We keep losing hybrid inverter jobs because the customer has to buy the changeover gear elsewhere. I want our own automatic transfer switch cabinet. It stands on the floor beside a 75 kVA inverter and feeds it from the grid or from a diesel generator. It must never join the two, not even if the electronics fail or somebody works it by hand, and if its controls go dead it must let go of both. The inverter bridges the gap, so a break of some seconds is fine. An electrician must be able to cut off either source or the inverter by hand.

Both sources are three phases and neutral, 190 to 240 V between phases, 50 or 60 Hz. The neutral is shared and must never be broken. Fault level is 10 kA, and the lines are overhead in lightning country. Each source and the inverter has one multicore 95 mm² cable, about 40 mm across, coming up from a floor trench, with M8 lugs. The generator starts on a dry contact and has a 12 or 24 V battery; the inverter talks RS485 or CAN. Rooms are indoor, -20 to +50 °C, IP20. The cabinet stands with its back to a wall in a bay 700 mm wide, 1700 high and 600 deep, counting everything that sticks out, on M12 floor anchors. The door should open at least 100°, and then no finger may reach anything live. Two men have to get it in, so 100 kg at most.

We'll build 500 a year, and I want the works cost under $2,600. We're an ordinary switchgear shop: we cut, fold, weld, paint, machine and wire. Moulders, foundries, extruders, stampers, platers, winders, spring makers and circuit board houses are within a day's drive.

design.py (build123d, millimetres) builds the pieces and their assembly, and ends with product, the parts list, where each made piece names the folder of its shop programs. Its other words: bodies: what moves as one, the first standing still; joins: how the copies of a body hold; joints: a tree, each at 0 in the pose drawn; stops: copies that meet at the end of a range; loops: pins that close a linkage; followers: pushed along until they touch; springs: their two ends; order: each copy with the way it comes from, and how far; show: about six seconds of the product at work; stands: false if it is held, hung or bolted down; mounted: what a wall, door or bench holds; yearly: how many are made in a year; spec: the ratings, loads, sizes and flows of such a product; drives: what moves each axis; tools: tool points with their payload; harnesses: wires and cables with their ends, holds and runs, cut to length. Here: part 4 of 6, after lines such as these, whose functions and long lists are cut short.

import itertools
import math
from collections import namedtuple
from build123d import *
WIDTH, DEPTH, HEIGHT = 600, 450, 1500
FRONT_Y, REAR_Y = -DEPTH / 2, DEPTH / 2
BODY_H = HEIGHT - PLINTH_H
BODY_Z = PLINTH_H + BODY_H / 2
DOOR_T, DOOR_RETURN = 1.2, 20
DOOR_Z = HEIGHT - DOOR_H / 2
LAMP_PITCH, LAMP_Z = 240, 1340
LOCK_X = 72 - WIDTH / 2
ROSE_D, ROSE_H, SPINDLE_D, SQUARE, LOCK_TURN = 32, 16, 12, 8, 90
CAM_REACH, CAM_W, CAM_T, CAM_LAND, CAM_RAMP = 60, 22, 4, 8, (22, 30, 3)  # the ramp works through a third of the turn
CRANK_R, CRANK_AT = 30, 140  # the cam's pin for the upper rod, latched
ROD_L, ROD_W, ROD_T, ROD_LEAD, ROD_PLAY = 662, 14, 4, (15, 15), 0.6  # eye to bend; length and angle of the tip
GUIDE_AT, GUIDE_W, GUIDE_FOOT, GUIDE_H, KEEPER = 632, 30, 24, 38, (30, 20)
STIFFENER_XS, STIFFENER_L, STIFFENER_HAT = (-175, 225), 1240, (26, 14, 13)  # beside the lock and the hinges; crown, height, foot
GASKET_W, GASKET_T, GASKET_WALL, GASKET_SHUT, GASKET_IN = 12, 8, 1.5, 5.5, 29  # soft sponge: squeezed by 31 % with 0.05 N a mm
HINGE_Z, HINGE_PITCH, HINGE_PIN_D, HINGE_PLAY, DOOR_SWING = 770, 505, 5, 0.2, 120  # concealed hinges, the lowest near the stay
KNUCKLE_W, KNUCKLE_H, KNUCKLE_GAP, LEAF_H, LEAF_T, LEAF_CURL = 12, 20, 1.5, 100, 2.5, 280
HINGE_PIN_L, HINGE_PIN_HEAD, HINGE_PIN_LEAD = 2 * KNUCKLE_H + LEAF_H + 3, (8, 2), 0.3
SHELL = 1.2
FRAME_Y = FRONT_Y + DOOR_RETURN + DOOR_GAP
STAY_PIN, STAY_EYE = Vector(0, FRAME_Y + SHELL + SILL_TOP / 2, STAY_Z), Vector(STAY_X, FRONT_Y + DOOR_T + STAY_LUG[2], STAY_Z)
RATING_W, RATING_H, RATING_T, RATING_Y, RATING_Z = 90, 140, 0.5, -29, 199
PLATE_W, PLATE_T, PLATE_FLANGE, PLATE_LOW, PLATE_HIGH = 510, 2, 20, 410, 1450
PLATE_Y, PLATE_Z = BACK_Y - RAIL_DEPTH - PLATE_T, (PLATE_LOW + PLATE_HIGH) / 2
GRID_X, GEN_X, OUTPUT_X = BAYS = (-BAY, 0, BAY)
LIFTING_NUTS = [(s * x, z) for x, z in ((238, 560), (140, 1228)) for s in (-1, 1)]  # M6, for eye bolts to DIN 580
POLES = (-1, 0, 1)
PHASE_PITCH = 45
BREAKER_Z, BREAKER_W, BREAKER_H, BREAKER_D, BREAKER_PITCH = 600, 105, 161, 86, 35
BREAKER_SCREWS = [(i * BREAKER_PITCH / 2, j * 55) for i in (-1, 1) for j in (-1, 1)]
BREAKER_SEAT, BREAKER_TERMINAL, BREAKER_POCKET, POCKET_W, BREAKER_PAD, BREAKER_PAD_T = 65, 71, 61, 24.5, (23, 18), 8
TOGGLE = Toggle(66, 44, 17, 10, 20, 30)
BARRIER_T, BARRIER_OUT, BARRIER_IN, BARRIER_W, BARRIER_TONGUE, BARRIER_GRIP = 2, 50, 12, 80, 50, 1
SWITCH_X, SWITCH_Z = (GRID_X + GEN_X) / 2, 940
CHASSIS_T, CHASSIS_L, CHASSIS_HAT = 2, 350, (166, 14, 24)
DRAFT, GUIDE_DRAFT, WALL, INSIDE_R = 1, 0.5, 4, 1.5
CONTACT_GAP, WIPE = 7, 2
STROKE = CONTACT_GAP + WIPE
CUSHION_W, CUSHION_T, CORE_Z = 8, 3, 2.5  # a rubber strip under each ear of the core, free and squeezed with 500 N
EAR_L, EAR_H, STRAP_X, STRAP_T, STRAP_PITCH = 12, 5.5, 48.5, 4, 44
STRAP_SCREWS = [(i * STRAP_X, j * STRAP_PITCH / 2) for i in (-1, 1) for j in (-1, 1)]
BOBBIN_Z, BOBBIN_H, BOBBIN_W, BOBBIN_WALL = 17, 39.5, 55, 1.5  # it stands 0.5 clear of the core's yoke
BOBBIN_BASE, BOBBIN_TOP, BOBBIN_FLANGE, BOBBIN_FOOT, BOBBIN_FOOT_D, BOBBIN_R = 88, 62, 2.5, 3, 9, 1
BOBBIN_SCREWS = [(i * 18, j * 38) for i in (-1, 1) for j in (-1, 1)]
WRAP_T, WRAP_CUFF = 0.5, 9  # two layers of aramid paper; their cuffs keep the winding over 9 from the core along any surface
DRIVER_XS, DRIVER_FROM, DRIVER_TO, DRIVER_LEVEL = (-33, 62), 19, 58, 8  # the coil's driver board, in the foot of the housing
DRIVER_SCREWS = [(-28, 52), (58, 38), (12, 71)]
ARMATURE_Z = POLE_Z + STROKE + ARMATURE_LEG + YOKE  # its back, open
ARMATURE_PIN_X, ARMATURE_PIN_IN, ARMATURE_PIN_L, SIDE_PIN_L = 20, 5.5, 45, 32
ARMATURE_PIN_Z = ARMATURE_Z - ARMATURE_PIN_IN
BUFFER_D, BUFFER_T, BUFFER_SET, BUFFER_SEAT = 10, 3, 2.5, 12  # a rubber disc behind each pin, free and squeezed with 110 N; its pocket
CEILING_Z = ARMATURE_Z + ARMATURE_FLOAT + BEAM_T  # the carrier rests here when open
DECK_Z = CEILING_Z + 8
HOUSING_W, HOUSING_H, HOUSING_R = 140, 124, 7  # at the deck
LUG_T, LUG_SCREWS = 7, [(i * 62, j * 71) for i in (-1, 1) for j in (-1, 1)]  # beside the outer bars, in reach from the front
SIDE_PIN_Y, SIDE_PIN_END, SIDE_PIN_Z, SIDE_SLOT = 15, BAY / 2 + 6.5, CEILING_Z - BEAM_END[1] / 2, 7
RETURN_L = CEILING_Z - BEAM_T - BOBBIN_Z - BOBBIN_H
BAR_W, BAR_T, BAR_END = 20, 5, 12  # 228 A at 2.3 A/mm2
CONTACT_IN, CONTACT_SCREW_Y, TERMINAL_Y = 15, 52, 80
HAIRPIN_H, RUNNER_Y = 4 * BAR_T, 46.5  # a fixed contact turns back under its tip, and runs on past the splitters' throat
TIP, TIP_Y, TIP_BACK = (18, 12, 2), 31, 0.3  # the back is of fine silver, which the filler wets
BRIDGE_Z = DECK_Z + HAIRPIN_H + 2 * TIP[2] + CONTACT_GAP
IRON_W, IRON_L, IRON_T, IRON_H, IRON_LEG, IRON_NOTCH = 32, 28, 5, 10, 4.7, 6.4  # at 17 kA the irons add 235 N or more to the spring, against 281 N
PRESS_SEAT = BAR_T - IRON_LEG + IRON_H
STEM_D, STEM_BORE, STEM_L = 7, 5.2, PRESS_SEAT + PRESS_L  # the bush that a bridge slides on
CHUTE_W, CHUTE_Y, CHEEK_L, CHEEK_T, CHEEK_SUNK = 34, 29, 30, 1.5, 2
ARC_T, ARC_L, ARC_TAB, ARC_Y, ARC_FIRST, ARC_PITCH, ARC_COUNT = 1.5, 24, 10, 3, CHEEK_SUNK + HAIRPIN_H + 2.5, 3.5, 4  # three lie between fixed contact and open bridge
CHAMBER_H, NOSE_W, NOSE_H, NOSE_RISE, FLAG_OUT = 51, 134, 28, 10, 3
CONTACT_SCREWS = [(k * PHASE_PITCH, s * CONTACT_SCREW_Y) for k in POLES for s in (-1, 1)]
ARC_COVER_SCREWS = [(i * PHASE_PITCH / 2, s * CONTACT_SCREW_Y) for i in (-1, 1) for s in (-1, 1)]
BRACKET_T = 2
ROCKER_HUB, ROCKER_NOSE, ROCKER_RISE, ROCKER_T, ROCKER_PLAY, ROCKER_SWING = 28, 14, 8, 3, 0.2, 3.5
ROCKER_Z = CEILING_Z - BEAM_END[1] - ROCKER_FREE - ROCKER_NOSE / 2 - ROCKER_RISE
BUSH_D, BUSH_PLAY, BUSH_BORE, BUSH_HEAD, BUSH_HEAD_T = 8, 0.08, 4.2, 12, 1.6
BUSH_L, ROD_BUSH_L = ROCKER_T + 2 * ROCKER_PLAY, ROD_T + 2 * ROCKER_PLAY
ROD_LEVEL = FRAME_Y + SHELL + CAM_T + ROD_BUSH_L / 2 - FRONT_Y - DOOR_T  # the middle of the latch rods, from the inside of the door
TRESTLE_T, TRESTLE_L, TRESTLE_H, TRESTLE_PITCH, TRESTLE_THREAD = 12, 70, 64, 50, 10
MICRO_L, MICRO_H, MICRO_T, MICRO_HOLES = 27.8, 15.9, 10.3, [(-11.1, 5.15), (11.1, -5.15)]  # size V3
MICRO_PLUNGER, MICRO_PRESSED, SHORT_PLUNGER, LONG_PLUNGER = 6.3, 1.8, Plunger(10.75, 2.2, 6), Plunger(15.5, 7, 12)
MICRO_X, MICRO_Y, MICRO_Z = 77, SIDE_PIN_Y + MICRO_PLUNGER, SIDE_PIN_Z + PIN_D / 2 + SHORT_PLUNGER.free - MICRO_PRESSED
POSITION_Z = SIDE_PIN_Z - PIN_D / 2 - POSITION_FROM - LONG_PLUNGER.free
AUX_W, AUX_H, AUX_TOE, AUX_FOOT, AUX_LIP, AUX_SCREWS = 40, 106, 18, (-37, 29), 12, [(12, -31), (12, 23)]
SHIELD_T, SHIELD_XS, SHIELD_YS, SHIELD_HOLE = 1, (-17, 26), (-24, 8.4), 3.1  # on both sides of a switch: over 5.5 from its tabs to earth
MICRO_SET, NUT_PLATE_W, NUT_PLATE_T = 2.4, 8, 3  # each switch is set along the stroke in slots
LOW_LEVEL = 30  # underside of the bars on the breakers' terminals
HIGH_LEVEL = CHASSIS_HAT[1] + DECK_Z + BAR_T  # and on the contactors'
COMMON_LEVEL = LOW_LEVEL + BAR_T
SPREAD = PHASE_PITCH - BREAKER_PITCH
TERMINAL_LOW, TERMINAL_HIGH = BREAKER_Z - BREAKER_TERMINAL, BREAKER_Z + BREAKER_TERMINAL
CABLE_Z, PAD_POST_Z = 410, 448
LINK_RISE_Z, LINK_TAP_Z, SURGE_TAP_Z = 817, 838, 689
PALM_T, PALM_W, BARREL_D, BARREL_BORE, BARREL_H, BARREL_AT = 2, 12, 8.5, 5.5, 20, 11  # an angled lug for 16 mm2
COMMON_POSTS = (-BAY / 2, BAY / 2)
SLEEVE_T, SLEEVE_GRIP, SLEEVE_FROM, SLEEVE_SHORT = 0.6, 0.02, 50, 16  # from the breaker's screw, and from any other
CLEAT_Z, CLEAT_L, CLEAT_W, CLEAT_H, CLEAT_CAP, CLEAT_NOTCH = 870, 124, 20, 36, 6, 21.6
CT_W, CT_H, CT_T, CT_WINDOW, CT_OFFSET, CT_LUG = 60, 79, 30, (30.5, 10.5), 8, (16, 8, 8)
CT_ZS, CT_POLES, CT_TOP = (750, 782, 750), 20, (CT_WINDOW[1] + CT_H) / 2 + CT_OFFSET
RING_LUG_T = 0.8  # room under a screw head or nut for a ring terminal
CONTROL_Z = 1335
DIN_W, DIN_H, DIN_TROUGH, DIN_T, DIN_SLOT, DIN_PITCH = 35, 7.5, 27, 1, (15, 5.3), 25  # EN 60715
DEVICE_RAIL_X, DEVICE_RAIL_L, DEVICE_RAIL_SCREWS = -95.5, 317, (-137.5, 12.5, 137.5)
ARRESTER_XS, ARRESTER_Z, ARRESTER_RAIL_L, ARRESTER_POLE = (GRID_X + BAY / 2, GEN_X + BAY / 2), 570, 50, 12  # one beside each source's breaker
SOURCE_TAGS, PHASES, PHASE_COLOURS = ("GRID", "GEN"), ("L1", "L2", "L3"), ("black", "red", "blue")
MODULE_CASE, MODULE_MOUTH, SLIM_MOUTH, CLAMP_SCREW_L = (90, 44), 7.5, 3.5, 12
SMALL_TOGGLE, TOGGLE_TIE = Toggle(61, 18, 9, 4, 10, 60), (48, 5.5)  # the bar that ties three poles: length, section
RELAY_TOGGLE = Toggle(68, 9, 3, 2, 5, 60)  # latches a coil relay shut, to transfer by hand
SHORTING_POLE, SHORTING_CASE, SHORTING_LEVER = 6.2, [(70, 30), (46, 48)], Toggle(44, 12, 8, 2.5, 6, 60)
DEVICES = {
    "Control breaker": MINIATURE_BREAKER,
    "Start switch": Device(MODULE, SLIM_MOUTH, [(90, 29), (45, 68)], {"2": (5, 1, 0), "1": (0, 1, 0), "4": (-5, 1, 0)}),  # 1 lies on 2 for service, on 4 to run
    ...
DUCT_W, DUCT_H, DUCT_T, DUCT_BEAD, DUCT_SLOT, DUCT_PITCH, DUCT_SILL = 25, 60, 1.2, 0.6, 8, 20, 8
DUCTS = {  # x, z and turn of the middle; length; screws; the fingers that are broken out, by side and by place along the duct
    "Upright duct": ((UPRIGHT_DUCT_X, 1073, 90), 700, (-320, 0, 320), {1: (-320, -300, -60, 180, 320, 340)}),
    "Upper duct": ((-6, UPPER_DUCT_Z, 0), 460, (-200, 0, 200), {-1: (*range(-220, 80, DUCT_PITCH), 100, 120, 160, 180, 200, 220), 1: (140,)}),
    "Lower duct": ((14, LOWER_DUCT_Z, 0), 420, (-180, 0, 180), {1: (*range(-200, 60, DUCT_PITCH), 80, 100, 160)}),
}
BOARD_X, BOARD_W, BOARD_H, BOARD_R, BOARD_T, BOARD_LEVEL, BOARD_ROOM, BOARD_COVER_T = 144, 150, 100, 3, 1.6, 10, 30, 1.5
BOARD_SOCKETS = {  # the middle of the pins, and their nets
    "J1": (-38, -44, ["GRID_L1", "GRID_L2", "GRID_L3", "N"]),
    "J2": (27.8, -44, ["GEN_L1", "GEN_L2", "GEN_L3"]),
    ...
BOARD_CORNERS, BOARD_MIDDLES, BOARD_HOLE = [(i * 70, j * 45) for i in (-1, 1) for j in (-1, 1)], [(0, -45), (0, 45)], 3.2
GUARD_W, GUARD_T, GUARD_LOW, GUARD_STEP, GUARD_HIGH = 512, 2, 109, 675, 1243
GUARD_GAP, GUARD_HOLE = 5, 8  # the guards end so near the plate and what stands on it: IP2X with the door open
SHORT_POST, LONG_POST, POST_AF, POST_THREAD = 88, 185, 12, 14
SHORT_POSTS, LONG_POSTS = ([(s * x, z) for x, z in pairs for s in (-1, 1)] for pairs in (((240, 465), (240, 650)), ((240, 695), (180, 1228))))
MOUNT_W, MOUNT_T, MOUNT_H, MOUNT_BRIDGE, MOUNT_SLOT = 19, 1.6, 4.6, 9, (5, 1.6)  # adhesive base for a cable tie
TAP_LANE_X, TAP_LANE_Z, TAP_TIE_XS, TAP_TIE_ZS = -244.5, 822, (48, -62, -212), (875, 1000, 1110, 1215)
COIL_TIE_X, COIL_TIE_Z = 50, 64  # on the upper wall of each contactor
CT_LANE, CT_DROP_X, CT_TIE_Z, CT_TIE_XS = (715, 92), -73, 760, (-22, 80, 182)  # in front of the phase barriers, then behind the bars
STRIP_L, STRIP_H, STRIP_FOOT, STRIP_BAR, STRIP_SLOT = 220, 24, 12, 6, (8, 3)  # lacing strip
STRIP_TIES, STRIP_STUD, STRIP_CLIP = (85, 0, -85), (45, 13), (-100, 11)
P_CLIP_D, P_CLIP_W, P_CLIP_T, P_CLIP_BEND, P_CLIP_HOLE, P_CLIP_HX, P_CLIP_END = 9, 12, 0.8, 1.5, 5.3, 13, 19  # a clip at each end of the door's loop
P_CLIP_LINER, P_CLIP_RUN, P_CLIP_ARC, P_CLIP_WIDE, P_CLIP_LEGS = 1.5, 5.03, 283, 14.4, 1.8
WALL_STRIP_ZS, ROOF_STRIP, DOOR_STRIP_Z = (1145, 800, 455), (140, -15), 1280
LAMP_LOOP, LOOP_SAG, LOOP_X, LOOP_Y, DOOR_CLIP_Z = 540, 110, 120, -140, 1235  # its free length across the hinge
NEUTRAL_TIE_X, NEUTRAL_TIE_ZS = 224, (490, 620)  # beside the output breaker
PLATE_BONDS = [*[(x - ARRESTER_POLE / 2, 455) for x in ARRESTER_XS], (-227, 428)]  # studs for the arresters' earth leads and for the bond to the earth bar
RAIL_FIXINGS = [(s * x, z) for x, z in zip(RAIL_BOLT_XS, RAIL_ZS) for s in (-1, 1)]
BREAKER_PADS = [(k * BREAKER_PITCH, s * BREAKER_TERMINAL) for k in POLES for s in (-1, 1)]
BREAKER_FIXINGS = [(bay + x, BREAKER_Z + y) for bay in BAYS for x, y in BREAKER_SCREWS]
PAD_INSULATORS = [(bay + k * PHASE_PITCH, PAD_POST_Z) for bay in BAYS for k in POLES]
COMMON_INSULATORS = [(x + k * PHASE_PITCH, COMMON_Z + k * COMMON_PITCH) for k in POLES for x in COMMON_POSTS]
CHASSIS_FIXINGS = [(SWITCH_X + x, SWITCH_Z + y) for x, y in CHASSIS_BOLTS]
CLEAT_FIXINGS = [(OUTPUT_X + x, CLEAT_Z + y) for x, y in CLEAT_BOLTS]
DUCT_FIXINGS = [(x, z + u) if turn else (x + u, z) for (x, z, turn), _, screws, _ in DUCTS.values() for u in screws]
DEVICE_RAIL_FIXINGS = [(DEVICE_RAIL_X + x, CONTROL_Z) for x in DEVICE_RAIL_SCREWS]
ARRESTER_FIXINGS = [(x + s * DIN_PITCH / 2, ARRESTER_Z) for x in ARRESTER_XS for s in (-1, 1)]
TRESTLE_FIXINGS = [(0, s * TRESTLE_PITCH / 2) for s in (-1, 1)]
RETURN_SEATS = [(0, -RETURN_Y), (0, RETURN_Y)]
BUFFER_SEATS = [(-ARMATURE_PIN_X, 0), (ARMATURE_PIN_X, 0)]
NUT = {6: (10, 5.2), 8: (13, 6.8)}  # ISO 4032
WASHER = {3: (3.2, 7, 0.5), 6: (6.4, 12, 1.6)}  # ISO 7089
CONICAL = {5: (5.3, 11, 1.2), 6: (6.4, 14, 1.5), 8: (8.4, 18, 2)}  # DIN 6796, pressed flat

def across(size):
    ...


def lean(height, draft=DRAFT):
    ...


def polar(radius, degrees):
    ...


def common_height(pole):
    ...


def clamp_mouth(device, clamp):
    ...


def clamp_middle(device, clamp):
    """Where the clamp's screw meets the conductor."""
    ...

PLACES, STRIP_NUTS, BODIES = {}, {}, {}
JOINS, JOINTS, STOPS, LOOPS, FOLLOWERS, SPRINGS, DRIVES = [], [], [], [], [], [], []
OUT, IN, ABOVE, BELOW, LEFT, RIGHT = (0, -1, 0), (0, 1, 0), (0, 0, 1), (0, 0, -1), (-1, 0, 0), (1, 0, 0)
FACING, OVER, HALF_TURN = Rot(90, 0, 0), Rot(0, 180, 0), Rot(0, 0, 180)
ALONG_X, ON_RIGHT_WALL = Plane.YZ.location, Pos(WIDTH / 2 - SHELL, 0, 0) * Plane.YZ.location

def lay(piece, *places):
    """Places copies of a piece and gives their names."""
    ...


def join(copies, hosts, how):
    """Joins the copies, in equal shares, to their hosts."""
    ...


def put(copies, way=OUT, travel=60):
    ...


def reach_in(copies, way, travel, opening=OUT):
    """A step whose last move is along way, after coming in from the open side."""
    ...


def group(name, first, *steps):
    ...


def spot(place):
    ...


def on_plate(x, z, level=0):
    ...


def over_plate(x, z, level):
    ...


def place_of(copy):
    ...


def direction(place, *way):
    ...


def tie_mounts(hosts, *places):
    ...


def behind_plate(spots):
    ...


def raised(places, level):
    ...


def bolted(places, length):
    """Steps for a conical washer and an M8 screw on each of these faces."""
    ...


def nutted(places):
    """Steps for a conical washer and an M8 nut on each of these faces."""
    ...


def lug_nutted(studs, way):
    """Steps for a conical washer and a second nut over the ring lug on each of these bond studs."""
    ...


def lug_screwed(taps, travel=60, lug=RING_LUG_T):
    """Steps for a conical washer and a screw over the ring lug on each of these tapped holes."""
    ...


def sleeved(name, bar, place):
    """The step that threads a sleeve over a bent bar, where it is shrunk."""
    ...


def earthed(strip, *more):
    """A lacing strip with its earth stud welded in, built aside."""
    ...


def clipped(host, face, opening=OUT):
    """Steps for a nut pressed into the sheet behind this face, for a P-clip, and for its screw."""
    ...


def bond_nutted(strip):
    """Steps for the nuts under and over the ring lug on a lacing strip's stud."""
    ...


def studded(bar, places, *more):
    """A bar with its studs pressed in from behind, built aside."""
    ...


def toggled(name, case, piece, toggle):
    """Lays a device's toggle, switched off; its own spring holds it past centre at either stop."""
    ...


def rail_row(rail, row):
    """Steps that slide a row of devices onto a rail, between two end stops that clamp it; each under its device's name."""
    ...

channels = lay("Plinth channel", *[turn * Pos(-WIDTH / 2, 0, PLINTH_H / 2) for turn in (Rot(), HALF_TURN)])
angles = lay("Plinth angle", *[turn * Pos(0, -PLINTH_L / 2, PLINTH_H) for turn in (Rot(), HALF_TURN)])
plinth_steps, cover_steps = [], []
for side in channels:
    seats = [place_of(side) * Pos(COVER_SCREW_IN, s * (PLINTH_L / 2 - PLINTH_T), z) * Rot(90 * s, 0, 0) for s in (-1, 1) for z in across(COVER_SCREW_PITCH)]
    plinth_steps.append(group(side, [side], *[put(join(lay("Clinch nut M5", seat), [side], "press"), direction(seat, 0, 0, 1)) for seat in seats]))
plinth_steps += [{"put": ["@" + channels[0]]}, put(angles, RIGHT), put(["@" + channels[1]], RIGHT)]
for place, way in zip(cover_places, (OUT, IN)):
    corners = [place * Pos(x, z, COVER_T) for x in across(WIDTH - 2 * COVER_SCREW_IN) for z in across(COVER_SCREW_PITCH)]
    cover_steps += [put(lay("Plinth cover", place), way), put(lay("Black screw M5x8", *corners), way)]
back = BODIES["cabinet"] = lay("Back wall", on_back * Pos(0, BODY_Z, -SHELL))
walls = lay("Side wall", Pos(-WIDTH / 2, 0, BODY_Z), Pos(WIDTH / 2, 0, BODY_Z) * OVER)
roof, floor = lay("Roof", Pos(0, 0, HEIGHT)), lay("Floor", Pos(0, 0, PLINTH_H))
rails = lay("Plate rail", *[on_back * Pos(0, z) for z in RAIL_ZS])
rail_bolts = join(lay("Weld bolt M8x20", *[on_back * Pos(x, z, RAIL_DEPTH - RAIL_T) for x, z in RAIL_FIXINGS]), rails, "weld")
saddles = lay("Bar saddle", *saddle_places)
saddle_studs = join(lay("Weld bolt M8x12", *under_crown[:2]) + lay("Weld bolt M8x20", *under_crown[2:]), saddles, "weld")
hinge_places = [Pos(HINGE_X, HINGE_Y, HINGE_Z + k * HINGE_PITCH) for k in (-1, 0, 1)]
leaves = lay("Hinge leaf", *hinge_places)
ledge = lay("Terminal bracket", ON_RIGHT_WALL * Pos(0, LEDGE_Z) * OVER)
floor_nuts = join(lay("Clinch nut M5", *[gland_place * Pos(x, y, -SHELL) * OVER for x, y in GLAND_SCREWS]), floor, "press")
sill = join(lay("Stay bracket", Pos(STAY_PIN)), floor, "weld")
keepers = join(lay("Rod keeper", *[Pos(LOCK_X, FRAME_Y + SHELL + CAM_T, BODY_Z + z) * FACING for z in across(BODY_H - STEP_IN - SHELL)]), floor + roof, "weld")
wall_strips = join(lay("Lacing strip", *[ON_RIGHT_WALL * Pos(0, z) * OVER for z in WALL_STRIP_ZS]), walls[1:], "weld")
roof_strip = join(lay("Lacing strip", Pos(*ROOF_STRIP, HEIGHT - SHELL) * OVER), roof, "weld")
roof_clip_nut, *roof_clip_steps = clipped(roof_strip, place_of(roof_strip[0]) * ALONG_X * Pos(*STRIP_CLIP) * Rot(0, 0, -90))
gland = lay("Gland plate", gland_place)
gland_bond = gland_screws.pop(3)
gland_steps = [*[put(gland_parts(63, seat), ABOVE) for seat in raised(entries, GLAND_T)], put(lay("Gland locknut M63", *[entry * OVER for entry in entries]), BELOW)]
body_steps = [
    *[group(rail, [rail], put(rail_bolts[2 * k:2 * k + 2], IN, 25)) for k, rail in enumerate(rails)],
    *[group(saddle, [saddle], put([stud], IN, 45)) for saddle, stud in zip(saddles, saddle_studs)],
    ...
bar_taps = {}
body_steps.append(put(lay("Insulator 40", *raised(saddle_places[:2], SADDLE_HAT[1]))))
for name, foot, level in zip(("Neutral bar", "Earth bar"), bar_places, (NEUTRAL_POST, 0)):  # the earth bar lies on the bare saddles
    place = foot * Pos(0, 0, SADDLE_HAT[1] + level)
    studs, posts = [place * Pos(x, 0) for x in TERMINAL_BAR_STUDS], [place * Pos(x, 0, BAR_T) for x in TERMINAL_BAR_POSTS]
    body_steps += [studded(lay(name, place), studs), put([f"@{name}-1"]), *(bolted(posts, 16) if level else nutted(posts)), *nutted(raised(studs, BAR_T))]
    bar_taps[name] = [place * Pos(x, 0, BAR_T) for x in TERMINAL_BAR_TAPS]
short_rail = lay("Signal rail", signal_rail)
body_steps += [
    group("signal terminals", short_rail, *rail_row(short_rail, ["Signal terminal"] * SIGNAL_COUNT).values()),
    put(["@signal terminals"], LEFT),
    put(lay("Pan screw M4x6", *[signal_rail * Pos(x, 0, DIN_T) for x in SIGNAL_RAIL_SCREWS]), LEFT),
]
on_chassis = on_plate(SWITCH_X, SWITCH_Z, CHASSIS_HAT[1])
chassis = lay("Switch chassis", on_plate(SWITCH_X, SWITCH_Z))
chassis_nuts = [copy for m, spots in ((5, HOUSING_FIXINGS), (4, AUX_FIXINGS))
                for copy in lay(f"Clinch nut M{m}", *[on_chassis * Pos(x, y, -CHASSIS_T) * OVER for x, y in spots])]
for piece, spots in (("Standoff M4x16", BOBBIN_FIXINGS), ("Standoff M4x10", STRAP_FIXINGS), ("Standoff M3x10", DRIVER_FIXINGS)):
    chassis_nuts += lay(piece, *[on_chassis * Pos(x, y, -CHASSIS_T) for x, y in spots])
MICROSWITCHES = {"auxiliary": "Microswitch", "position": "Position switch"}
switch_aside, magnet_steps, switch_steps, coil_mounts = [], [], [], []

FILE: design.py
for source, bay, outward, inward in (("grid", GRID_X, LEFT, RIGHT), ("generator", GEN_X, RIGHT, LEFT)):
    at = on_plate(bay, SWITCH_Z, CHASSIS_HAT[1])
    moving, stroke = f"{source} carrier", f"{source} contactor"

    # the magnet and its driver
    magnet_steps += [put(lay("Coil driver", at * Pos(0, 0, DRIVER_LEVEL))), put(lay("Locking screw M3x6", *[at * Pos(x, y, DRIVER_LEVEL + BOARD_T) for x, y in DRIVER_SCREWS]))]
    core, bobbin = lay("Magnet core", at * Pos(0, 0, CORE_Z)), lay("Bobbin", at * Pos(0, 0, BOBBIN_Z))
    coil = join(lay("Coil", at * Pos(0, 0, BOBBIN_Z + BOBBIN_FLANGE + WRAP_T)), bobbin, "glue")  # wound tight and varnished
    wrap = join(lay("Coil wrap", place_of(coil[0])), coil, "glue")
    seats = [at * Pos(x, y, BOBBIN_Z + BOBBIN_H) for x, y in RETURN_SEATS]
    returns = lay("Return spring", *seats)
    SPRINGS += [{"copy": copy, "from": ["cabinet", spot(seat)], "to": [moving, spot(seat * Pos(0, 0, RETURN_L))]}
                for copy, seat in zip(returns, seats)]
    switch_aside.append(group(f"{source} coil", bobbin, *[{"put": layer, "in_place": "wound"} for layer in (coil, wrap)]))
    ears = [at * Pos(x, 0) for x in across(2 * STRAP_X)]
    magnet_steps += [put(join(lay("Core cushion", *ears), chassis, "glue")), put(core), put(lay("Core strap", *raised(ears, CORE_Z + EAR_H))),
                     put(lay("Locking screw M4x10", *[at * Pos(x, y, CORE_Z + EAR_H + STRAP_T) for x, y in STRAP_SCREWS])), put([f"@{source} coil"]),
                     put(lay("Locking screw M4x12", *[at * Pos(x, y, BOBBIN_Z + BOBBIN_FLANGE - lean(abs(x), GUIDE_DRAFT)) for x, y in BOBBIN_SCREWS])), put(returns)]

    # the carrier with its armature
    carrier, armature = lay("Carrier", at * Pos(0, 0, CEILING_Z)), lay("Armature", at * Pos(0, 0, ARMATURE_Z) * OVER)
    towers = [at * Pos(k * PHASE_PITCH, 0, BRIDGE_Z) for k in POLES]
    tower_inserts = join(lay("Insert M5", *raised(towers, -IRON_T)), carrier, "press")
    cross_pins = join(lay("Armature pin", *[at * Pos(x, ARMATURE_PIN_L / 2, ARMATURE_PIN_Z) * FACING for x in across(2 * ARMATURE_PIN_X)]), armature, "press")
    buffers = join(lay("Armature buffer", *[at * Pos(x, y, ARMATURE_Z + BUFFER_SET - BUFFER_T) for x, y in BUFFER_SEATS]), carrier, "glue")
    outer = HALF_TURN if outward == LEFT else Rot()
    side_pin = Pos(SIDE_PIN_END - SIDE_PIN_L, SIDE_PIN_Y, SIDE_PIN_Z) * ALONG_X
    outer_pin, = join(lay("Carrier pin", at * outer * side_pin), carrier, "press")  # it works the microswitches
    switch_aside.append(group(moving, carrier, put(tower_inserts), put(buffers, IN), put(armature, IN), put(cross_pins, ABOVE), put([outer_pin], outward)))

    # the head: housing, carrier, contacts and chutes, which lift off the magnet as one
    housing = lay("Contactor housing", at)
    deck_inserts = join(lay("Insert M5", *[at * Pos(x, y, DECK_Z) for x, y in CONTACT_SCREWS + ARC_COVER_SCREWS]), housing, "press")
    head_steps = [put(deck_inserts), put(["@" + moving], IN, 160)]
    upper_wall = at * Pos(0, HOUSING_H / 2 + lean(DECK_Z - COIL_TIE_Z), COIL_TIE_Z) * Rot(DRAFT - 90, 0, 0)
    coil_mounts += tie_mounts(housing, *[upper_wall * Pos(x, 0) for x in across(2 * COIL_TIE_X)])
    fixed_tips = []
    for x, y in CONTACT_SCREWS:
        place = at * Pos(x, y, DECK_Z) * (Rot() if y > 0 else HALF_TURN)
        contact = lay("Fixed contact", place)
        fixed_tips += join(lay("Contact tip", place * Pos(0, TIP_Y - CONTACT_SCREW_Y, HAIRPIN_H)), contact, "solder")  # silver filler, by induction; a cooled jaw keeps the bend hard
        switch_aside.append(studded(contact, [place * Pos(0, TERMINAL_Y - CONTACT_SCREW_Y)], put(fixed_tips[-1:])))
        head_steps.append(put(["@" + contact[0]]))
    anchors = lay("Bridge anchor", *raised(towers, -IRON_T))
    head_steps += [put(lay("Locking screw M5x12", *[at * Pos(x, y, DECK_Z + BAR_T) for x, y in CONTACT_SCREWS])), put(anchors)]
    presses = lay("Contact spring", *raised(towers, PRESS_SEAT))
    for k, tower in enumerate(towers):
        name, bridge = f"{source} bridge L{k + 1}", lay("Contact bridge", tower)
        wipe = f"{source} wipe L{k + 1}"
        tips = join(lay("Contact tip", *[tower * Pos(0, y) * OVER for y in across(2 * TIP_Y)]), bridge, "solder")  # silver filler, by induction
        yoke = lay("Bridge yoke", tower * Pos(0, 0, BAR_T - IRON_LEG))
        BODIES[name] = bridge + tips + yoke
        JOINTS.append({"name": wipe, "type": "slide", "on": moving, "moves": name, "at": spot(tower), "axis": OUT, "range": [0, WIPE]})
        FOLLOWERS.append({"joint": wipe, "between": [tips[0], fixed_tips[2 * k]], "toward": -1})
        SPRINGS.append({"copy": presses[k], "from": [name, spot(tower * Pos(0, 0, PRESS_SEAT))], "to": [moving, spot(tower * Pos(0, 0, STEM_L))]})
        switch_aside.append(group(name, bridge, put(tips, IN)))
        head_steps += [put(["@" + name]), put(yoke)]
    stems, stem_screws = lay("Bridge bush", *towers), lay("Locking screw M5x40", *raised(towers, STEM_L + BUSH_HEAD_T))
    head_steps += [put(presses), put(stems), put(stem_screws)]

    # the arc chutes and their cover
    for x, y in CONTACT_SCREWS:
        place = at * Pos(x, math.copysign(CHUTE_Y, y), DECK_Z - CHEEK_SUNK) * (Rot() if y > 0 else HALF_TURN)
        cheeks = lay("Chute cheek", *[place * Pos(u * math.copysign(1, y), 0) for u in across(CHUTE_W + CHEEK_T)])
        plates = lay("Arc plate", *[place * Pos(0, ARC_Y, ARC_FIRST + k * ARC_PITCH) for k in range(ARC_COUNT)])
        join(plates + plates, cheeks, "stake")
        chute = f"chute {len(PLACES['Chute cheek']) // 2}"
        switch_aside.append(group(chute, cheeks[:1], put(plates, RIGHT, 10), put(cheeks[1:], RIGHT, 10)))
        head_steps.append({"put": ["@" + chute], "path": [[0, -3, 0], [0, 0, math.copysign(11, y)], [0, -60, 0]]})
    head_steps += [put(lay("Arc cover", at * Pos(0, 0, DECK_Z))),
                   put(lay("Locking screw M5x65", *[at * Pos(x, y, DECK_Z + CHAMBER_H + WALL) for x, y in ARC_COVER_SCREWS]), OUT, 85)]
    switch_aside.append(group(f"{source} head", housing, *head_steps))
    switch_steps += [put([f"@{source} head"], OUT, 160), put(lay("Locking screw M5x12", *[at * Pos(x, y, LUG_T) for x, y in LUG_SCREWS]), OUT, 160)]

    # the auxiliary switch is pressed only while the contactor is open, the position switch whenever its tips can touch
    aux, micro_steps = at * outer * Pos(MICRO_X, MICRO_Y), []
    for (role, piece), size, z, side, pressed in zip(MICROSWITCHES.items(), (SHORT_PLUNGER, LONG_PLUNGER), (MICRO_Z, POSITION_Z), (1, -1), (MICRO_PRESSED, 0)):
        middle, name = aux * Plane((SHIELD_T + MICRO_T / 2, 0, z), (0, -1, 0), (side, 0, 0)).location, f"{source} {role}"
        button = middle * Pos(MICRO_PLUNGER, size.free - pressed) * Rot(-90, 0, 0)
        plunger = BODIES[f"{name} plunger"] = lay(f"{piece} plunger", button)
        faces = [aux * Pos(MICRO_T + 2 * SHIELD_T, -u, z - side * v) * ALONG_X for u, v in MICRO_HOLES]
        behind = Plane((aux * Pos(-BRACKET_T - NUT_PLATE_T, 0, z)).position, faces[1].position - faces[0].position, outward).location
        shields = lay("Microswitch shield", *[middle * Pos(0, 0, side * level - SHIELD_T / 2) for level in across(MICRO_T + SHIELD_T)])
        micro_steps += [put(shields[:1], outward), put(lay(f"{piece} body", middle * Pos(0, 0, -MICRO_T / 2)) + plunger, outward), put(shields[1:], outward),
                        put(lay("Nut plate", behind), inward), put(lay("Washer M3", *faces), outward), put(lay("Locking screw M3x18", *raised(faces, WASHER[3][2])), outward)]
        JOINTS.append({"name": name, "type": "slide", "on": "cabinet", "moves": f"{name} plunger", "at": spot(button), "axis": direction(button, 0, 0, 1),
                       "range": [pressed - size.travel, pressed]})
        FOLLOWERS.append({"joint": name, "between": [plunger[0], outer_pin], "toward": 1})
    switch_aside.append(group(f"{source} microswitch", lay("Microswitch bracket", aux), *micro_steps))
    switch_steps += [put([f"@{source} microswitch"], outward), put(lay("Locking screw M4x10", *[aux * Pos(x, y, BRACKET_T) for x, y in AUX_SCREWS]), OUT, 20)]

    BODIES[moving] = carrier + armature + buffers + tower_inserts + cross_pins + [outer_pin] + anchors + stems + stem_screws
    JOINTS.insert(0, {"name": stroke, "type": "slide", "on": "cabinet", "moves": moving, "at": spot(at * Pos(0, 0, CEILING_Z)), "axis": IN, "range": [0, STROKE]})
    STOPS += [{"joint": stroke, "at": 0, "between": carrier + housing}, {"joint": stroke, "at": STROKE, "between": armature + core}]
    DRIVES.append({"joint": stroke, "by": coil + armature, "rated": 37, "peak": 1000, "speed": 1000, "brake": False})  # its pull, open and sealed; its speed as the tips meet

rocker_steps = []
for name, turn, way in (("lower rocker", Rot(), BELOW), ("upper rocker", HALF_TURN, ABOVE)):
    pivot = on_chassis * turn * Pos(0, -TRESTLE_L / 2, ROCKER_Z) * FACING
    rocker = BODIES[name] = lay("Rocker", pivot * Pos(0, 0, ROCKER_PLAY))
    rocker_steps += [put(rocker, way), put(lay("Rocker bush", pivot), way), put(lay("Rocker screw", pivot * Pos(0, 0, BUSH_L + BUSH_HEAD_T)), way)]
    JOINTS.append({"name": name, "type": "hinge", "on": "cabinet", "moves": name, "at": spot(pivot), "axis": ABOVE, "range": [-ROCKER_SWING, ROCKER_SWING]})
    FOLLOWERS.append({"joint": name, "between": rocker + ["Carrier-1", "Carrier-2"], "pushed": True})
switch_aside.append(group("interlock", lay("Rocker bracket", on_chassis), *rocker_steps))
switch_steps = [put(join(chassis_nuts, chassis, "press"), IN), *magnet_steps, put(["@interlock"], OUT, 100),
                put(lay("Locking screw M4x10", *[on_chassis * Pos(x, y, -CHASSIS_T) * OVER for x, y in TRESTLE_FIXINGS]), IN), *switch_steps]

# ---- Mounting plate
plate = lay("Mounting plate", on_plate(0, PLATE_Z))
board_place = on_plate(BOARD_X, CONTROL_Z, BOARD_LEVEL)
plate_nuts = [copy for m, spots in ((4, DUCT_FIXINGS + DEVICE_RAIL_FIXINGS + ARRESTER_FIXINGS), (5, BREAKER_FIXINGS), (6, CHASSIS_FIXINGS + CLEAT_FIXINGS + LIFTING_NUTS))
              for copy in lay(f"Clinch nut M{m}", *behind_plate(spots))]
plate_nuts += lay("Standoff M3x12", *[board_place * Pos(x, y, -BOARD_LEVEL - PLATE_T) for x, y in BOARD_CORNERS + BOARD_MIDDLES])
plate_bonds = [on_plate(*p) for p in PLATE_BONDS]
bond_nuts = lay("Nut M6", *plate_bonds)
tap_mounts = (tie_mounts(plate, *[on_plate(x, TAP_LANE_Z) for x in TAP_TIE_XS]) + tie_mounts(chassis, *[on_plate(TAP_LANE_X, z, CHASSIS_HAT[1]) for z in TAP_TIE_ZS[:2]])
              + tie_mounts(plate, *[on_plate(TAP_LANE_X, z) for z in TAP_TIE_ZS[2:]]))
transformer_mounts = tie_mounts(plate, *[on_plate(x, CT_TIE_Z) for x in CT_TIE_XS])
neutral_mounts = tie_mounts(plate, *[on_plate(NEUTRAL_TIE_X, z) for z in NEUTRAL_TIE_ZS])
plate_steps = [
    put(join(plate_nuts + lay("Bond stud", *raised(plate_bonds, -PLATE_T)), plate, "press"), IN),
    put(bond_nuts),
    put(lay("Insulator 30", *[on_plate(*p) for p in PAD_INSULATORS]) + lay("Insulator 35", *[on_plate(*p) for p in COMMON_INSULATORS])),
    put(lay("Flange bolt M8x12", *behind_plate(PAD_INSULATORS + COMMON_INSULATORS)), IN),
    put(lay("Short post", *[on_plate(*p) for p in SHORT_POSTS]) + lay("Long post", *[on_plate(*p) for p in LONG_POSTS])),
    put(lay("Flange bolt M6x12", *behind_plate(SHORT_POSTS + LONG_POSTS)), IN),
    put(["@transfer switch"], OUT, 180),
    put(lay("Flange bolt M6x12", *[on_plate(x, z, CHASSIS_T) for x, z in CHASSIS_FIXINGS]), OUT, 180),
    put(tap_mounts + transformer_mounts + neutral_mounts + lay("Dropper cleat", on_plate(OUTPUT_X, CLEAT_Z))),
]
for x in ARRESTER_XS:  # each is held by its sprung catch, between two breakers
    rail, seat = lay("Arrester rail", on_plate(x, ARRESTER_Z)), on_plate(x, ARRESTER_Z, DIN_H)
    arrester = join(lay("Surge arrester", seat), rail, "snap") + lay("Arrester cartridge", *[seat * bay for bay in GridLocations(ARRESTER_POLE, 0, 4, 1)])
    plate_steps += [put(rail), put(lay("Pan screw M4x6", *[on_plate(x + u, ARRESTER_Z, DIN_T) for u in across(DIN_PITCH)])), put(arrester)]
plate_aside = []
for name, bay in zip(("grid", "generator", "output"), BAYS):
    at = on_plate(bay, BREAKER_Z)
    case = lay("Breaker case", at)
    toggle = toggled(f"{name} breaker", case, "Breaker toggle", TOGGLE)
    plate_steps += [put(case + lay("Breaker terminals", at) + toggle, OUT, 100),
                    put(lay("Cap screw M5x70", *[at * Pos(x, y, BREAKER_SEAT) for x, y in BREAKER_SCREWS]), OUT, 100)]
for turn, way in ((Rot(), ABOVE), (HALF_TURN, BELOW)):
    barriers = lay("Phase barrier", *[on_plate(bay, BREAKER_Z, BREAKER_D / 2) * turn * Pos(x, BREAKER_H / 2) for bay in BAYS for x in across(BREAKER_PITCH)])
    plate_steps.append(reach_in(join(barriers, [f"Breaker case-{k + 1}" for k in range(len(BAYS))], "press"), way, BARRIER_IN + 1))

# ---- Bars
for bay in BAYS:
    for k in POLES:
        place = on_plate(bay + k * BREAKER_PITCH, TERMINAL_LOW, LOW_LEVEL) * HALF_TURN
        pad = lay("Outer pad" if k else "Middle pad", place * Pos(0, 0, BAR_T) * OVER if k > 0 else place)
        plate_aside.append(studded(pad, [on_plate(bay + k * PHASE_PITCH, CABLE_Z, LOW_LEVEL)]))
        plate_steps.append(put(["@" + pad[0]], OUT, 100))
cable_stud = f"Clinch stud M8x25-{len(PLACES['Clinch stud M8x25'])}"
for k, ct_z in zip(POLES, CT_ZS):
    phase, shift, z = f"L{k + 2}", k * PHASE_PITCH, common_height(k)
    links = lay(f"Link {phase}", *[on_plate(bay + k * BREAKER_PITCH, TERMINAL_HIGH, LOW_LEVEL) for bay in BAYS[:2]])
    link_sleeves = [sleeved(f"Link sleeve {phase}", link, on_plate(bay + shift, TERMINAL_HIGH, LOW_LEVEL)) for link, bay in zip(links, BAYS)]
    window = on_plate(GRID_X + shift, ct_z, LOW_LEVEL - SLEEVE_T)
    transformer = lay("Current transformer", window)
    threading = [[-k * SPREAD / 2, 0, 0], [0, 0, TERMINAL_HIGH - ct_z - 40]] if k else [[0, 0, TERMINAL_HIGH - ct_z - 40]]
    drop = lay(f"Dropper {phase}", on_plate(OUTPUT_X + k * BREAKER_PITCH, TERMINAL_HIGH, LOW_LEVEL))
    sleeve = join(lay(f"Sleeve {phase}", on_plate(OUTPUT_X + shift, TERMINAL_HIGH, LOW_LEVEL)), drop, "press")  # shrunk by heat
    common = lay("Common bar", on_plate(shift, z, COMMON_LEVEL))
    plate_aside += [
        group(f"grid link {phase}", links[:1], link_sleeves[0], {"put": transformer, "path": threading},
              put(lay("Nylon screw M4x16", *[window * Pos(0, y, BAR_T + 2 * SLEEVE_T + 16) for y in across(CT_T + CT_LUG[1])]))),
        group(f"generator link {phase}", links[1:], link_sleeves[1]),
        studded(drop, [on_plate(OUTPUT_X + shift, z, LOW_LEVEL)], put(sleeve, ABOVE, z - TERMINAL_HIGH)),
        studded(common, [on_plate(bay + shift, z, COMMON_LEVEL) for bay in BAYS[:2]]),
    ]
    plate_steps += [put([f"@grid link {phase}"], OUT, 160), put([f"@generator link {phase}"], OUT, 160), put(["@" + drop[0]], OUT, 100), put(["@" + common[0]]),
                    *bolted([on_plate(x + shift, z, COMMON_LEVEL + BAR_T) for x in COMMON_POSTS], 16)]
contactor_poles = [(bay + k * PHASE_PITCH, k) for bay in BAYS[:2] for k in POLES]
link_taps = [on_plate(x, LINK_TAP_Z, HIGH_LEVEL + BAR_T) for x, _ in contactor_poles]
surge_taps = [on_plate(bay + k * BREAKER_PITCH, SURGE_TAP_Z, LOW_LEVEL + BAR_T) for bay in BAYS[:2] for k in POLES]
for x, k in contactor_poles:
    place = on_plate(x, SWITCH_Z + TERMINAL_Y, HIGH_LEVEL)
    bar = lay(f"Riser L{k + 2}", place)
    plate_aside.append(group(bar[0], bar, sleeved(f"Riser sleeve L{k + 2}", bar[0], place)))
    plate_steps.append(put(["@" + bar[0]], OUT, 160))
plate_steps += [
    put(lay("Cleat cap", on_plate(OUTPUT_X, CLEAT_Z, CLEAT_H))),
    put(lay("Pan screw M6x50", *[on_plate(x, z, CLEAT_H + CLEAT_CAP) for x, z in CLEAT_FIXINGS])),
    *bolted([on_plate(bay + x, BREAKER_Z + y, LOW_LEVEL + BAR_T) for bay in BAYS for x, y in BREAKER_PADS], 20),
    *bolted([on_plate(x, z, LOW_LEVEL + BAR_T) for x, z in PAD_INSULATORS], 16),
    *nutted([on_plate(x, SWITCH_Z + y, HIGH_LEVEL + BAR_T) for x, _ in contactor_poles for y in across(2 * TERMINAL_Y)]
            + [on_plate(x, common_height(k), COMMON_LEVEL + 2 * BAR_T) for x, k in contactor_poles]
            + [on_plate(OUTPUT_X + k * PHASE_PITCH, common_height(k), COMMON_LEVEL + BAR_T) for k in POLES]
            + [on_plate(x, CABLE_Z, LOW_LEVEL + BAR_T) for x, _ in PAD_INSULATORS]),
]

# ---- Controls
long_rail = lay("Device rail", on_plate(DEVICE_RAIL_X, CONTROL_Z))
ducts = [lay(name, on_plate(x, z) * Rot(0, 0, turn))[0] for name, ((x, z, turn), *_) in DUCTS.items()]
JUNCTIONS = [f"{tag}_{phase}" for tag in SOURCE_TAGS for phase in PHASES] + ["N"]
device_steps = rail_row(long_rail, ["Control breaker"] * 2 + ["Junction terminal"] * 2 * len(PHASES) + ["Neutral terminal"]
                        + ["Control supply"] * 2 + ["Coil relay"] * 2 + ["Start switch", "Earth terminal"] + ["Shorting terminal"] * len(PHASES))
for name, device, piece, toggle in (("grid control breaker", "Control breaker-1", "Control toggle", SMALL_TOGGLE),
                                    ("generator control breaker", "Control breaker-2", "Control toggle", SMALL_TOGGLE),
                                    ("grid by hand", "Coil relay-1", "Relay toggle", RELAY_TOGGLE),
                                    ("generator by hand", "Coil relay-2", "Relay toggle", RELAY_TOGGLE),
                                    ("start switch", "Start switch-1", "Start toggle", SMALL_TOGGLE),
                                    *[(f"shorting {phase}", f"Shorting terminal-{k}", "Shorting lever", SHORTING_LEVER) for k, phase in enumerate(PHASES, 1)]):
    case = device_steps[device]["put"]
    case += toggled(name, case, piece, toggle)
jumper = lay("Earthing jumper", *PLACES["Earth terminal"])
for terminal in device_steps:
    if terminal.startswith(("Earth terminal", "Shorting terminal")):
        join(jumper, [terminal], "press")
plate_steps += [
    put(long_rail),
    put(lay("Pan screw M4x6", *[on_plate(x, z, DIN_T) for x, z in DEVICE_RAIL_FIXINGS])),
    *device_steps.values(),
    put(jumper),
]
SCREWED = ("Control breaker", "Surge arrester")
clamp_screws = lay("Set screw M5x12", *[place * clamp_middle(device, clamp) * Pos(0, 0, CLAMP_SCREW_L + 1.5)
                                        for device in SCREWED for place in PLACES[device] for clamp in DEVICES[device].clamps])
transformer_taps = [place * Pos(x, 0, CT_TOP) for place in PLACES["Current transformer"] for x in across(CT_POLES)]
plate_steps += [
    put(lay("Fused tap", *link_taps) + lay("Angled lug", *surge_taps), OUT, 100),
    put(ducts),
    put(lay("Pan screw M4x6", *[on_plate(x, z, DUCT_T) for x, z in DUCT_FIXINGS])),
    put(lay("Control board", board_place)),
    put(lay("Board pillar", *[board_place * Pos(x, y, BOARD_T) for x, y in BOARD_CORNERS])
        + lay("Pan screw M3x6", *[board_place * Pos(x, y, BOARD_T) for x, y in BOARD_MIDDLES])),
    *lug_screwed(link_taps + surge_taps, lug=PALM_T),
    put(lay("Pan screw M4x6", *raised(transformer_taps, RING_LUG_T)) + clamp_screws),
    *lug_nutted(plate_bonds[:-1], OUT),
]
rail_nuts = lay("Flange nut M8", *[on_plate(*p) for p in RAIL_FIXINGS])

closing_steps = [
    *lug_screwed(bar_taps["Neutral bar"] + bar_taps["Earth bar"][:2], 15),
    reach_in(lay("Conical washer M5", gland_bond * Pos(0, 0, RING_LUG_T)), ABOVE, 60),
    reach_in(lay("Cap screw M5x8", gland_bond * Pos(0, 0, RING_LUG_T + CONICAL[5][2])), ABOVE, 60),
    *lug_nutted(plate_bonds[-1:], OUT),
    *bond_nutted(roof_strip),
    *roof_clip_steps,
    put(join([lay(name + " lid", *raised(PLACES[name], DUCT_H))[0] for name in DUCTS], ducts, "snap")),
    put(lay("Board cover", board_place * Pos(0, 0, BOARD_T + BOARD_ROOM + BOARD_COVER_T))),
    put(lay("Pan screw M3x6", *[board_place * Pos(x, y, BOARD_T + BOARD_ROOM + BOARD_COVER_T) for x, y in BOARD_CORNERS])),
    put(lay("Bar guard", on_plate(0, (GUARD_STEP + GUARD_HIGH) / 2, LONG_POST + GUARD_T)), OUT, DEPTH),
    {"put": lay("Terminal guard", on_plate(0, (GUARD_LOW + GUARD_STEP) / 2, SHORT_POST + GUARD_T)), "path": [[0, -LONG_POST - GUARD_GAP, 0], [0, 0, 60], [0, -DEPTH, 0]]},  # over the sill
]
post_tops = [on_plate(x, z, level + GUARD_T) for level, spots in ((SHORT_POST, SHORT_POSTS), (LONG_POST, LONG_POSTS)) for x, z in spots]
closing_steps += [put(lay("Washer M6", *post_tops)), put(lay("Pan screw M6x16", *raised(post_tops, WASHER[6][2])))]

# ---- Door
on_door = Pos(0, FRONT_Y, DOOR_Z) * FACING
in_door = on_door * Pos(0, 0, -DOOR_T)
door = lay("Door", on_door)
stiffeners = lay("Door stiffener", *[in_door * Pos(x, 0) * OVER for x in STIFFENER_XS])  # spot welded
cross_stiffeners = lay("Cross stiffener", *[in_door * Pos(sum(STIFFENER_XS) / 2, z) * OVER for z in across(STIFFENER_L - STIFFENER_HAT[0] - 2 * STIFFENER_HAT[2])])
join(2 * cross_stiffeners, stiffeners, "weld")
knuckles = lay("Hinge knuckle", *raised(hinge_places, LEAF_H / 2), *raised(hinge_places, -LEAF_H / 2 - KNUCKLE_GAP - KNUCKLE_H))
door_strip = lay("Lacing strip", in_door * Pos(0, DOOR_STRIP_Z - DOOR_Z) * OVER * Rot(0, 0, 90))
join(stiffeners + cross_stiffeners + knuckles + door_strip, door, "weld")
seal = in_door * Pos(0, BODY_Z - DOOR_Z) * OVER
uprights = join(lay("Upright gasket", *[seal * bearing for bearing in PolarLocations((WIDTH - GASKET_W) / 2 - GASKET_IN, 2)]), door, "glue")
crosses = join(lay("Cross gasket", *[seal * bearing for bearing in PolarLocations((BODY_H - GASKET_W) / 2 - GASKET_IN, 2, 90)]), door, "glue")
lock = on_door * Pos(LOCK_X, 0)
cam_place = lock * Pos(0, 0, FRONT_Y - FRAME_Y - SHELL)
lock_housing, lever, cam = lay("Lock housing", lock), lay("Lock lever", lock), lay("Latch cam", cam_place)
cam_bolt = lay("Flange bolt M6x12", cam_place * Pos(0, 0, -CAM_T) * OVER)
rod_steps, rod_pins = [], []
for name, turn in (("upper rod", Rot()), ("lower rod", HALF_TURN)):
    guide = lock * turn * Pos(0, GUIDE_AT, -DOOR_T) * OVER * Rot(0, 0, -90)
    eye, slot = (cam_place * turn * Pos(*polar(CRANK_R, CRANK_AT), -CAM_T - ROD_BUSH_L / 2)).position, guide * Pos(0, 0, ROD_LEVEL)
    seat = Plane(eye, (slot.position - eye).cross(Vector(IN)), IN).location * Pos(0, 0, -ROD_BUSH_L / 2)
    BODIES[name], along = lay("Latch rod", seat * Pos(0, 0, ROCKER_PLAY)), direction(seat, 0, 1, 0)
    rod_steps += [put(join(lay("Rod guide", guide), door, "weld"), IN), put(BODIES[name], along, ROD_L)]
    rod_pins += lay("Rod bush", seat) + lay("Locking screw M4x10", seat * Pos(0, 0, ROD_BUSH_L + BUSH_HEAD_T))
    JOINTS.append({"name": name, "type": "hinge", "on": "handle", "moves": name, "at": spot(Pos(eye)), "axis": OUT})
    LOOPS.append({"between": [name, "door"], "type": "slot", "at": spot(slot), "axis": OUT, "along": along})
lug_place = Pos(STAY_EYE) * Pos(0, 0, -BRACKET_T) * Rot(0, 0, 90)
stay_lug = join(lay("Stay lug", lug_place), door, "weld")
lug_nut = join(lay("Clinch nut M4", lug_place * OVER), stay_lug, "press")
stay_place = Plane(STAY_EYE, STAY_PIN - STAY_EYE, ABOVE).location * Pos(0, 0, ROCKER_PLAY)
stay = BODIES["stay"] = lay("Door stay", stay_place)
stay_bushes = lay("Stay bush", Pos(STAY_EYE), Pos(STAY_PIN))
stay_screws = lay("Stay screw", *raised(PLACES["Stay bush"], BUSH_L + BUSH_HEAD_T))
door_clip_nut, *door_clip_steps = clipped(stiffeners[1:], in_door * Pos(STIFFENER_XS[1], DOOR_CLIP_Z - DOOR_Z, -STIFFENER_HAT[1]) * OVER * HALF_TURN, IN)
door_aside = [earthed(door_strip), group("stay lug", stay_lug, put(lug_nut, BELOW)), group("hinge stiffener", stiffeners[1:], door_clip_nut)]
door_steps = [put(stiffeners[:1] + knuckles, IN), put(cross_stiffeners, IN), *rod_steps[::2], put(uprights, IN), put(crosses, IN), put(lock_housing + lever),
              put(lay("Lock nut", lock * Pos(0, 0, -DOOR_T) * OVER), IN), put(cam, IN), put(cam_bolt, IN),
              *rod_steps[1::2], put(rod_pins[::2], IN), put(rod_pins[1::2], IN), *door_clip_steps, *bond_nutted(door_strip),
              put(stay, IN), {"put": stay_bushes[:1], "path": [[0, 0, 10], [0, 60, 0]]}, {"put": stay_screws[:1], "path": [[0, 0, 15], [0, 60, 0]]}]
for x in across(LAMP_PITCH):
    lamp = on_door * Pos(x, LAMP_Z - DOOR_Z)
    holder = lay("Lamp body", lamp)
    door_steps += [put(holder + join(lay("Lamp lens", lamp) + lay("Lamp terminals", lamp), holder, "press")), put(lay("Lamp nut", lamp * Pos(0, 0, -DOOR_T) * OVER), IN),
                   put(join(lay("Lamp cap", lamp), holder, "press"), IN)]
pins = join(lay("Hinge pin", *raised(hinge_places, LEAF_H / 2 + KNUCKLE_H)), knuckles[:3], "rests")
BODIES["handle"] = lever + cam + cam_bolt + rod_pins
on_the_door = [copy for steps in (*[aside["steps"] for aside in door_aside], door_steps) for step in steps for copy in step["put"]]
BODIES["door"] = door + pins + [copy for copy in on_the_door if not any(copy in body for body in BODIES.values())]
JOINTS += [
    {"name": "door", "type": "hinge", "on": "cabinet", "moves": "door", "at": spot(hinge_places[1]), "axis": ABOVE, "range": [0, DOOR_SWING],
     "after": {"handle": LOCK_TURN}, "holds_by": "hand"},
    {"name": "handle", "type": "hinge", "on": "door", "moves": "handle", "at": spot(lock), "axis": OUT, "range": [0, LOCK_TURN], "holds_by": lock_housing + lever},
    {"name": "stay", "type": "hinge", "on": "door", "moves": "stay", "at": spot(stay_place), "axis": ABOVE},
]
LOOPS.append({"between": ["stay", "cabinet"], "type": "slot", "at": spot(Pos(STAY_PIN)), "axis": ABOVE, "along": direction(stay_place, 1, 0, 0)})
STOPS += [{"joint": "door", "at": DOOR_SWING, "between": stay + stay_bushes[1:]}, *[{"joint": "handle", "at": end, "between": lever + lock_housing} for end in (0, LOCK_TURN)]]

ORDER = [
    *plinth_steps,
    *body_steps,
    *switch_aside,
    group("transfer switch", chassis, *switch_steps, put(coil_mounts, ABOVE)),
    *plate_aside,
    group("mounting plate", plate, *plate_steps),
    put(["@mounting plate"], OUT, DEPTH),  # lowered in on four eye bolts, with the body on its back
    put(rail_nuts),
    *closing_steps,
    *door_aside,
    group("stay pin", stay_bushes[1:], put(stay_screws[1:], ABOVE)),
    group("door", door, *[put(["@" + aside["group"]], IN) for aside in door_aside], *door_steps),
    put(["@door"]),  # hung and pinned standing open, with the handle turned
    put(pins + ["@stay pin"], ABOVE, HINGE_PIN_L + 5),
    *cover_steps,
    put(join(lay("Rating plate", Pos(WIDTH / 2, RATING_Y, RATING_Z) * ALONG_X), walls[1:], "glue"), RIGHT),
]

# ================================================================ Wiring

ON_BENCH, IN_CABINET = "Board pillar-1", rail_nuts[0]  # the steps after which it is laid
COLOUR = dict(zip(JUNCTIONS, 2 * PHASE_COLOURS + ("white",)))
COIL_RELAYS, CONTROL_BREAKERS, CONTROL_SUPPLIES = ({f"{tag} {piece.split()[1]}": f"{piece}-{k}" for k, tag in enumerate(SOURCE_TAGS, 1)}
                                                   for piece in ("Coil relay", "Control breaker", "Control supply"))


class Loom(dict):
    """A harness. Each end and hold gives its name, for the runs and wires."""

    def __init__(self, name, after):
        super().__init__(name=name, after=after, ends={}, holds={}, runs=[], wires=[], cables=[])

    def end(self, name, words):
        self["ends"][name] = words
        return name

    def socket(self, ref):
        return self.end(ref, {"board": "Control board-1", "ref": ref})

    def hold(self, kind, at, along, **words):
        name = f"{kind} {1 + sum(name.startswith(kind) for name in self['holds'])}"
        self["holds"][name] = {"at": at, "along": along, **words}
        return name

    def fork(self, at, along=RIGHT):
        return self.hold("fork", at, along)

    def tie(self, mount, along, bundle):
        return self.hold("tie", spot(place_of(mount) * Pos(0, 0, MOUNT_H + bundle / 2)), along, tie=mount)

    def clip(self, liner, along):
        return self.hold("clip", spot(place_of(liner) * Pos(0, 0, P_CLIP_T + P_CLIP_LINER + P_CLIP_D / 2)), along, by=liner)

    def laced(self, strip, bundle, slots=STRIP_TIES):
        """The ties along a lacing strip."""
        place = place_of(strip)
        return [self.hold("tie", spot(place * Pos(bundle / 2, y, STRIP_H - STRIP_BAR / 2)), direction(place, 0, -1, 0), tie=strip) for y in slots]

    def at(self, name):
        if name in BOARD_SOCKETS:
            return spot(board_place * Pos(*BOARD_SOCKETS[name][:2]))
        return {**self["ends"], **self["holds"]}[name]["at"]

    def run(self, start, *stops, duct=None, loop=0, **words):
        """Wires bent by hand along the points, or a loop of a given length that hangs free. Gives its last stop."""
        via, points = [start], []
        for stop in stops:
            if isinstance(stop, str):
                via, points = [*via, loop, *points, stop], []
            else:
                points.append(stop)
        self["runs"].append({"via": via, "dressed": not loop, **({"in": duct + "-1"} if duct else {}), **words})
        return via[-1]

    def along_duct(self, duct, z, level, start, *groups):
        """A trunk from start along a level duct, with a fork opposite each group of ends; it bends into a last end that is alone."""
        bends = [over_plate(self.at(start)[0], z, level)] if start in self["ends"] else []
        for ends in groups:
            x = sum(self.at(end)[0] for end in ends) / len(ends)
            if ends is groups[-1] and len(ends) == 1:
                return self.run(start, *bends, over_plate(x, z, level), *ends, duct=duct)
            start, bends = self.run(start, *bends, self.fork(over_plate(x, z, level)), duct=duct), []
            for end in ends:
                self.run(start, end)

    def wire(self, net, start, end, kind, amps=0):
        """An end that is given without a pin stands for its first."""
        ends = [name if "." in name else f"{name}.{min(self['ends'][name].get('pins', '1'))}" for name in (start, end)]
        self["wires"].append([net, *ends, kind, amps])


def wire_end(copy, by, place, out, **words):
    return {"on": copy, "by": by, "at": spot(place), "out": out, **words}


def ring_lug(copy, m, face, out):
    return wire_end(copy, f"ring M{m}", face, out, row=direction(face, 0, 0, 1))


def bond_lug(nut, out):
    return ring_lug(nut, 6, place_of(nut) * Pos(0, 0, NUT[6][1]), out)


def ferrules(copy, *clamps):
    """In clamps on one side of a rail device."""
    device, place = copy.rsplit("-", 1)[0], place_of(copy)
    mouths = {clamp: spot(place * clamp_mouth(device, clamp)) for clamp in clamps}
    middle = Pos(*[sum(values) / len(clamps) for values in zip(*mouths.values())])
    return wire_end(copy, "ferrule", middle, direction(place, 0, DEVICES[device].clamps[clamps[0]][1], 0), pins=mouths)


def junction(net, *clamps):
    return ferrules("Neutral terminal-1" if net == "N" else f"Junction terminal-{JUNCTIONS.index(net) + 1}", *clamps)
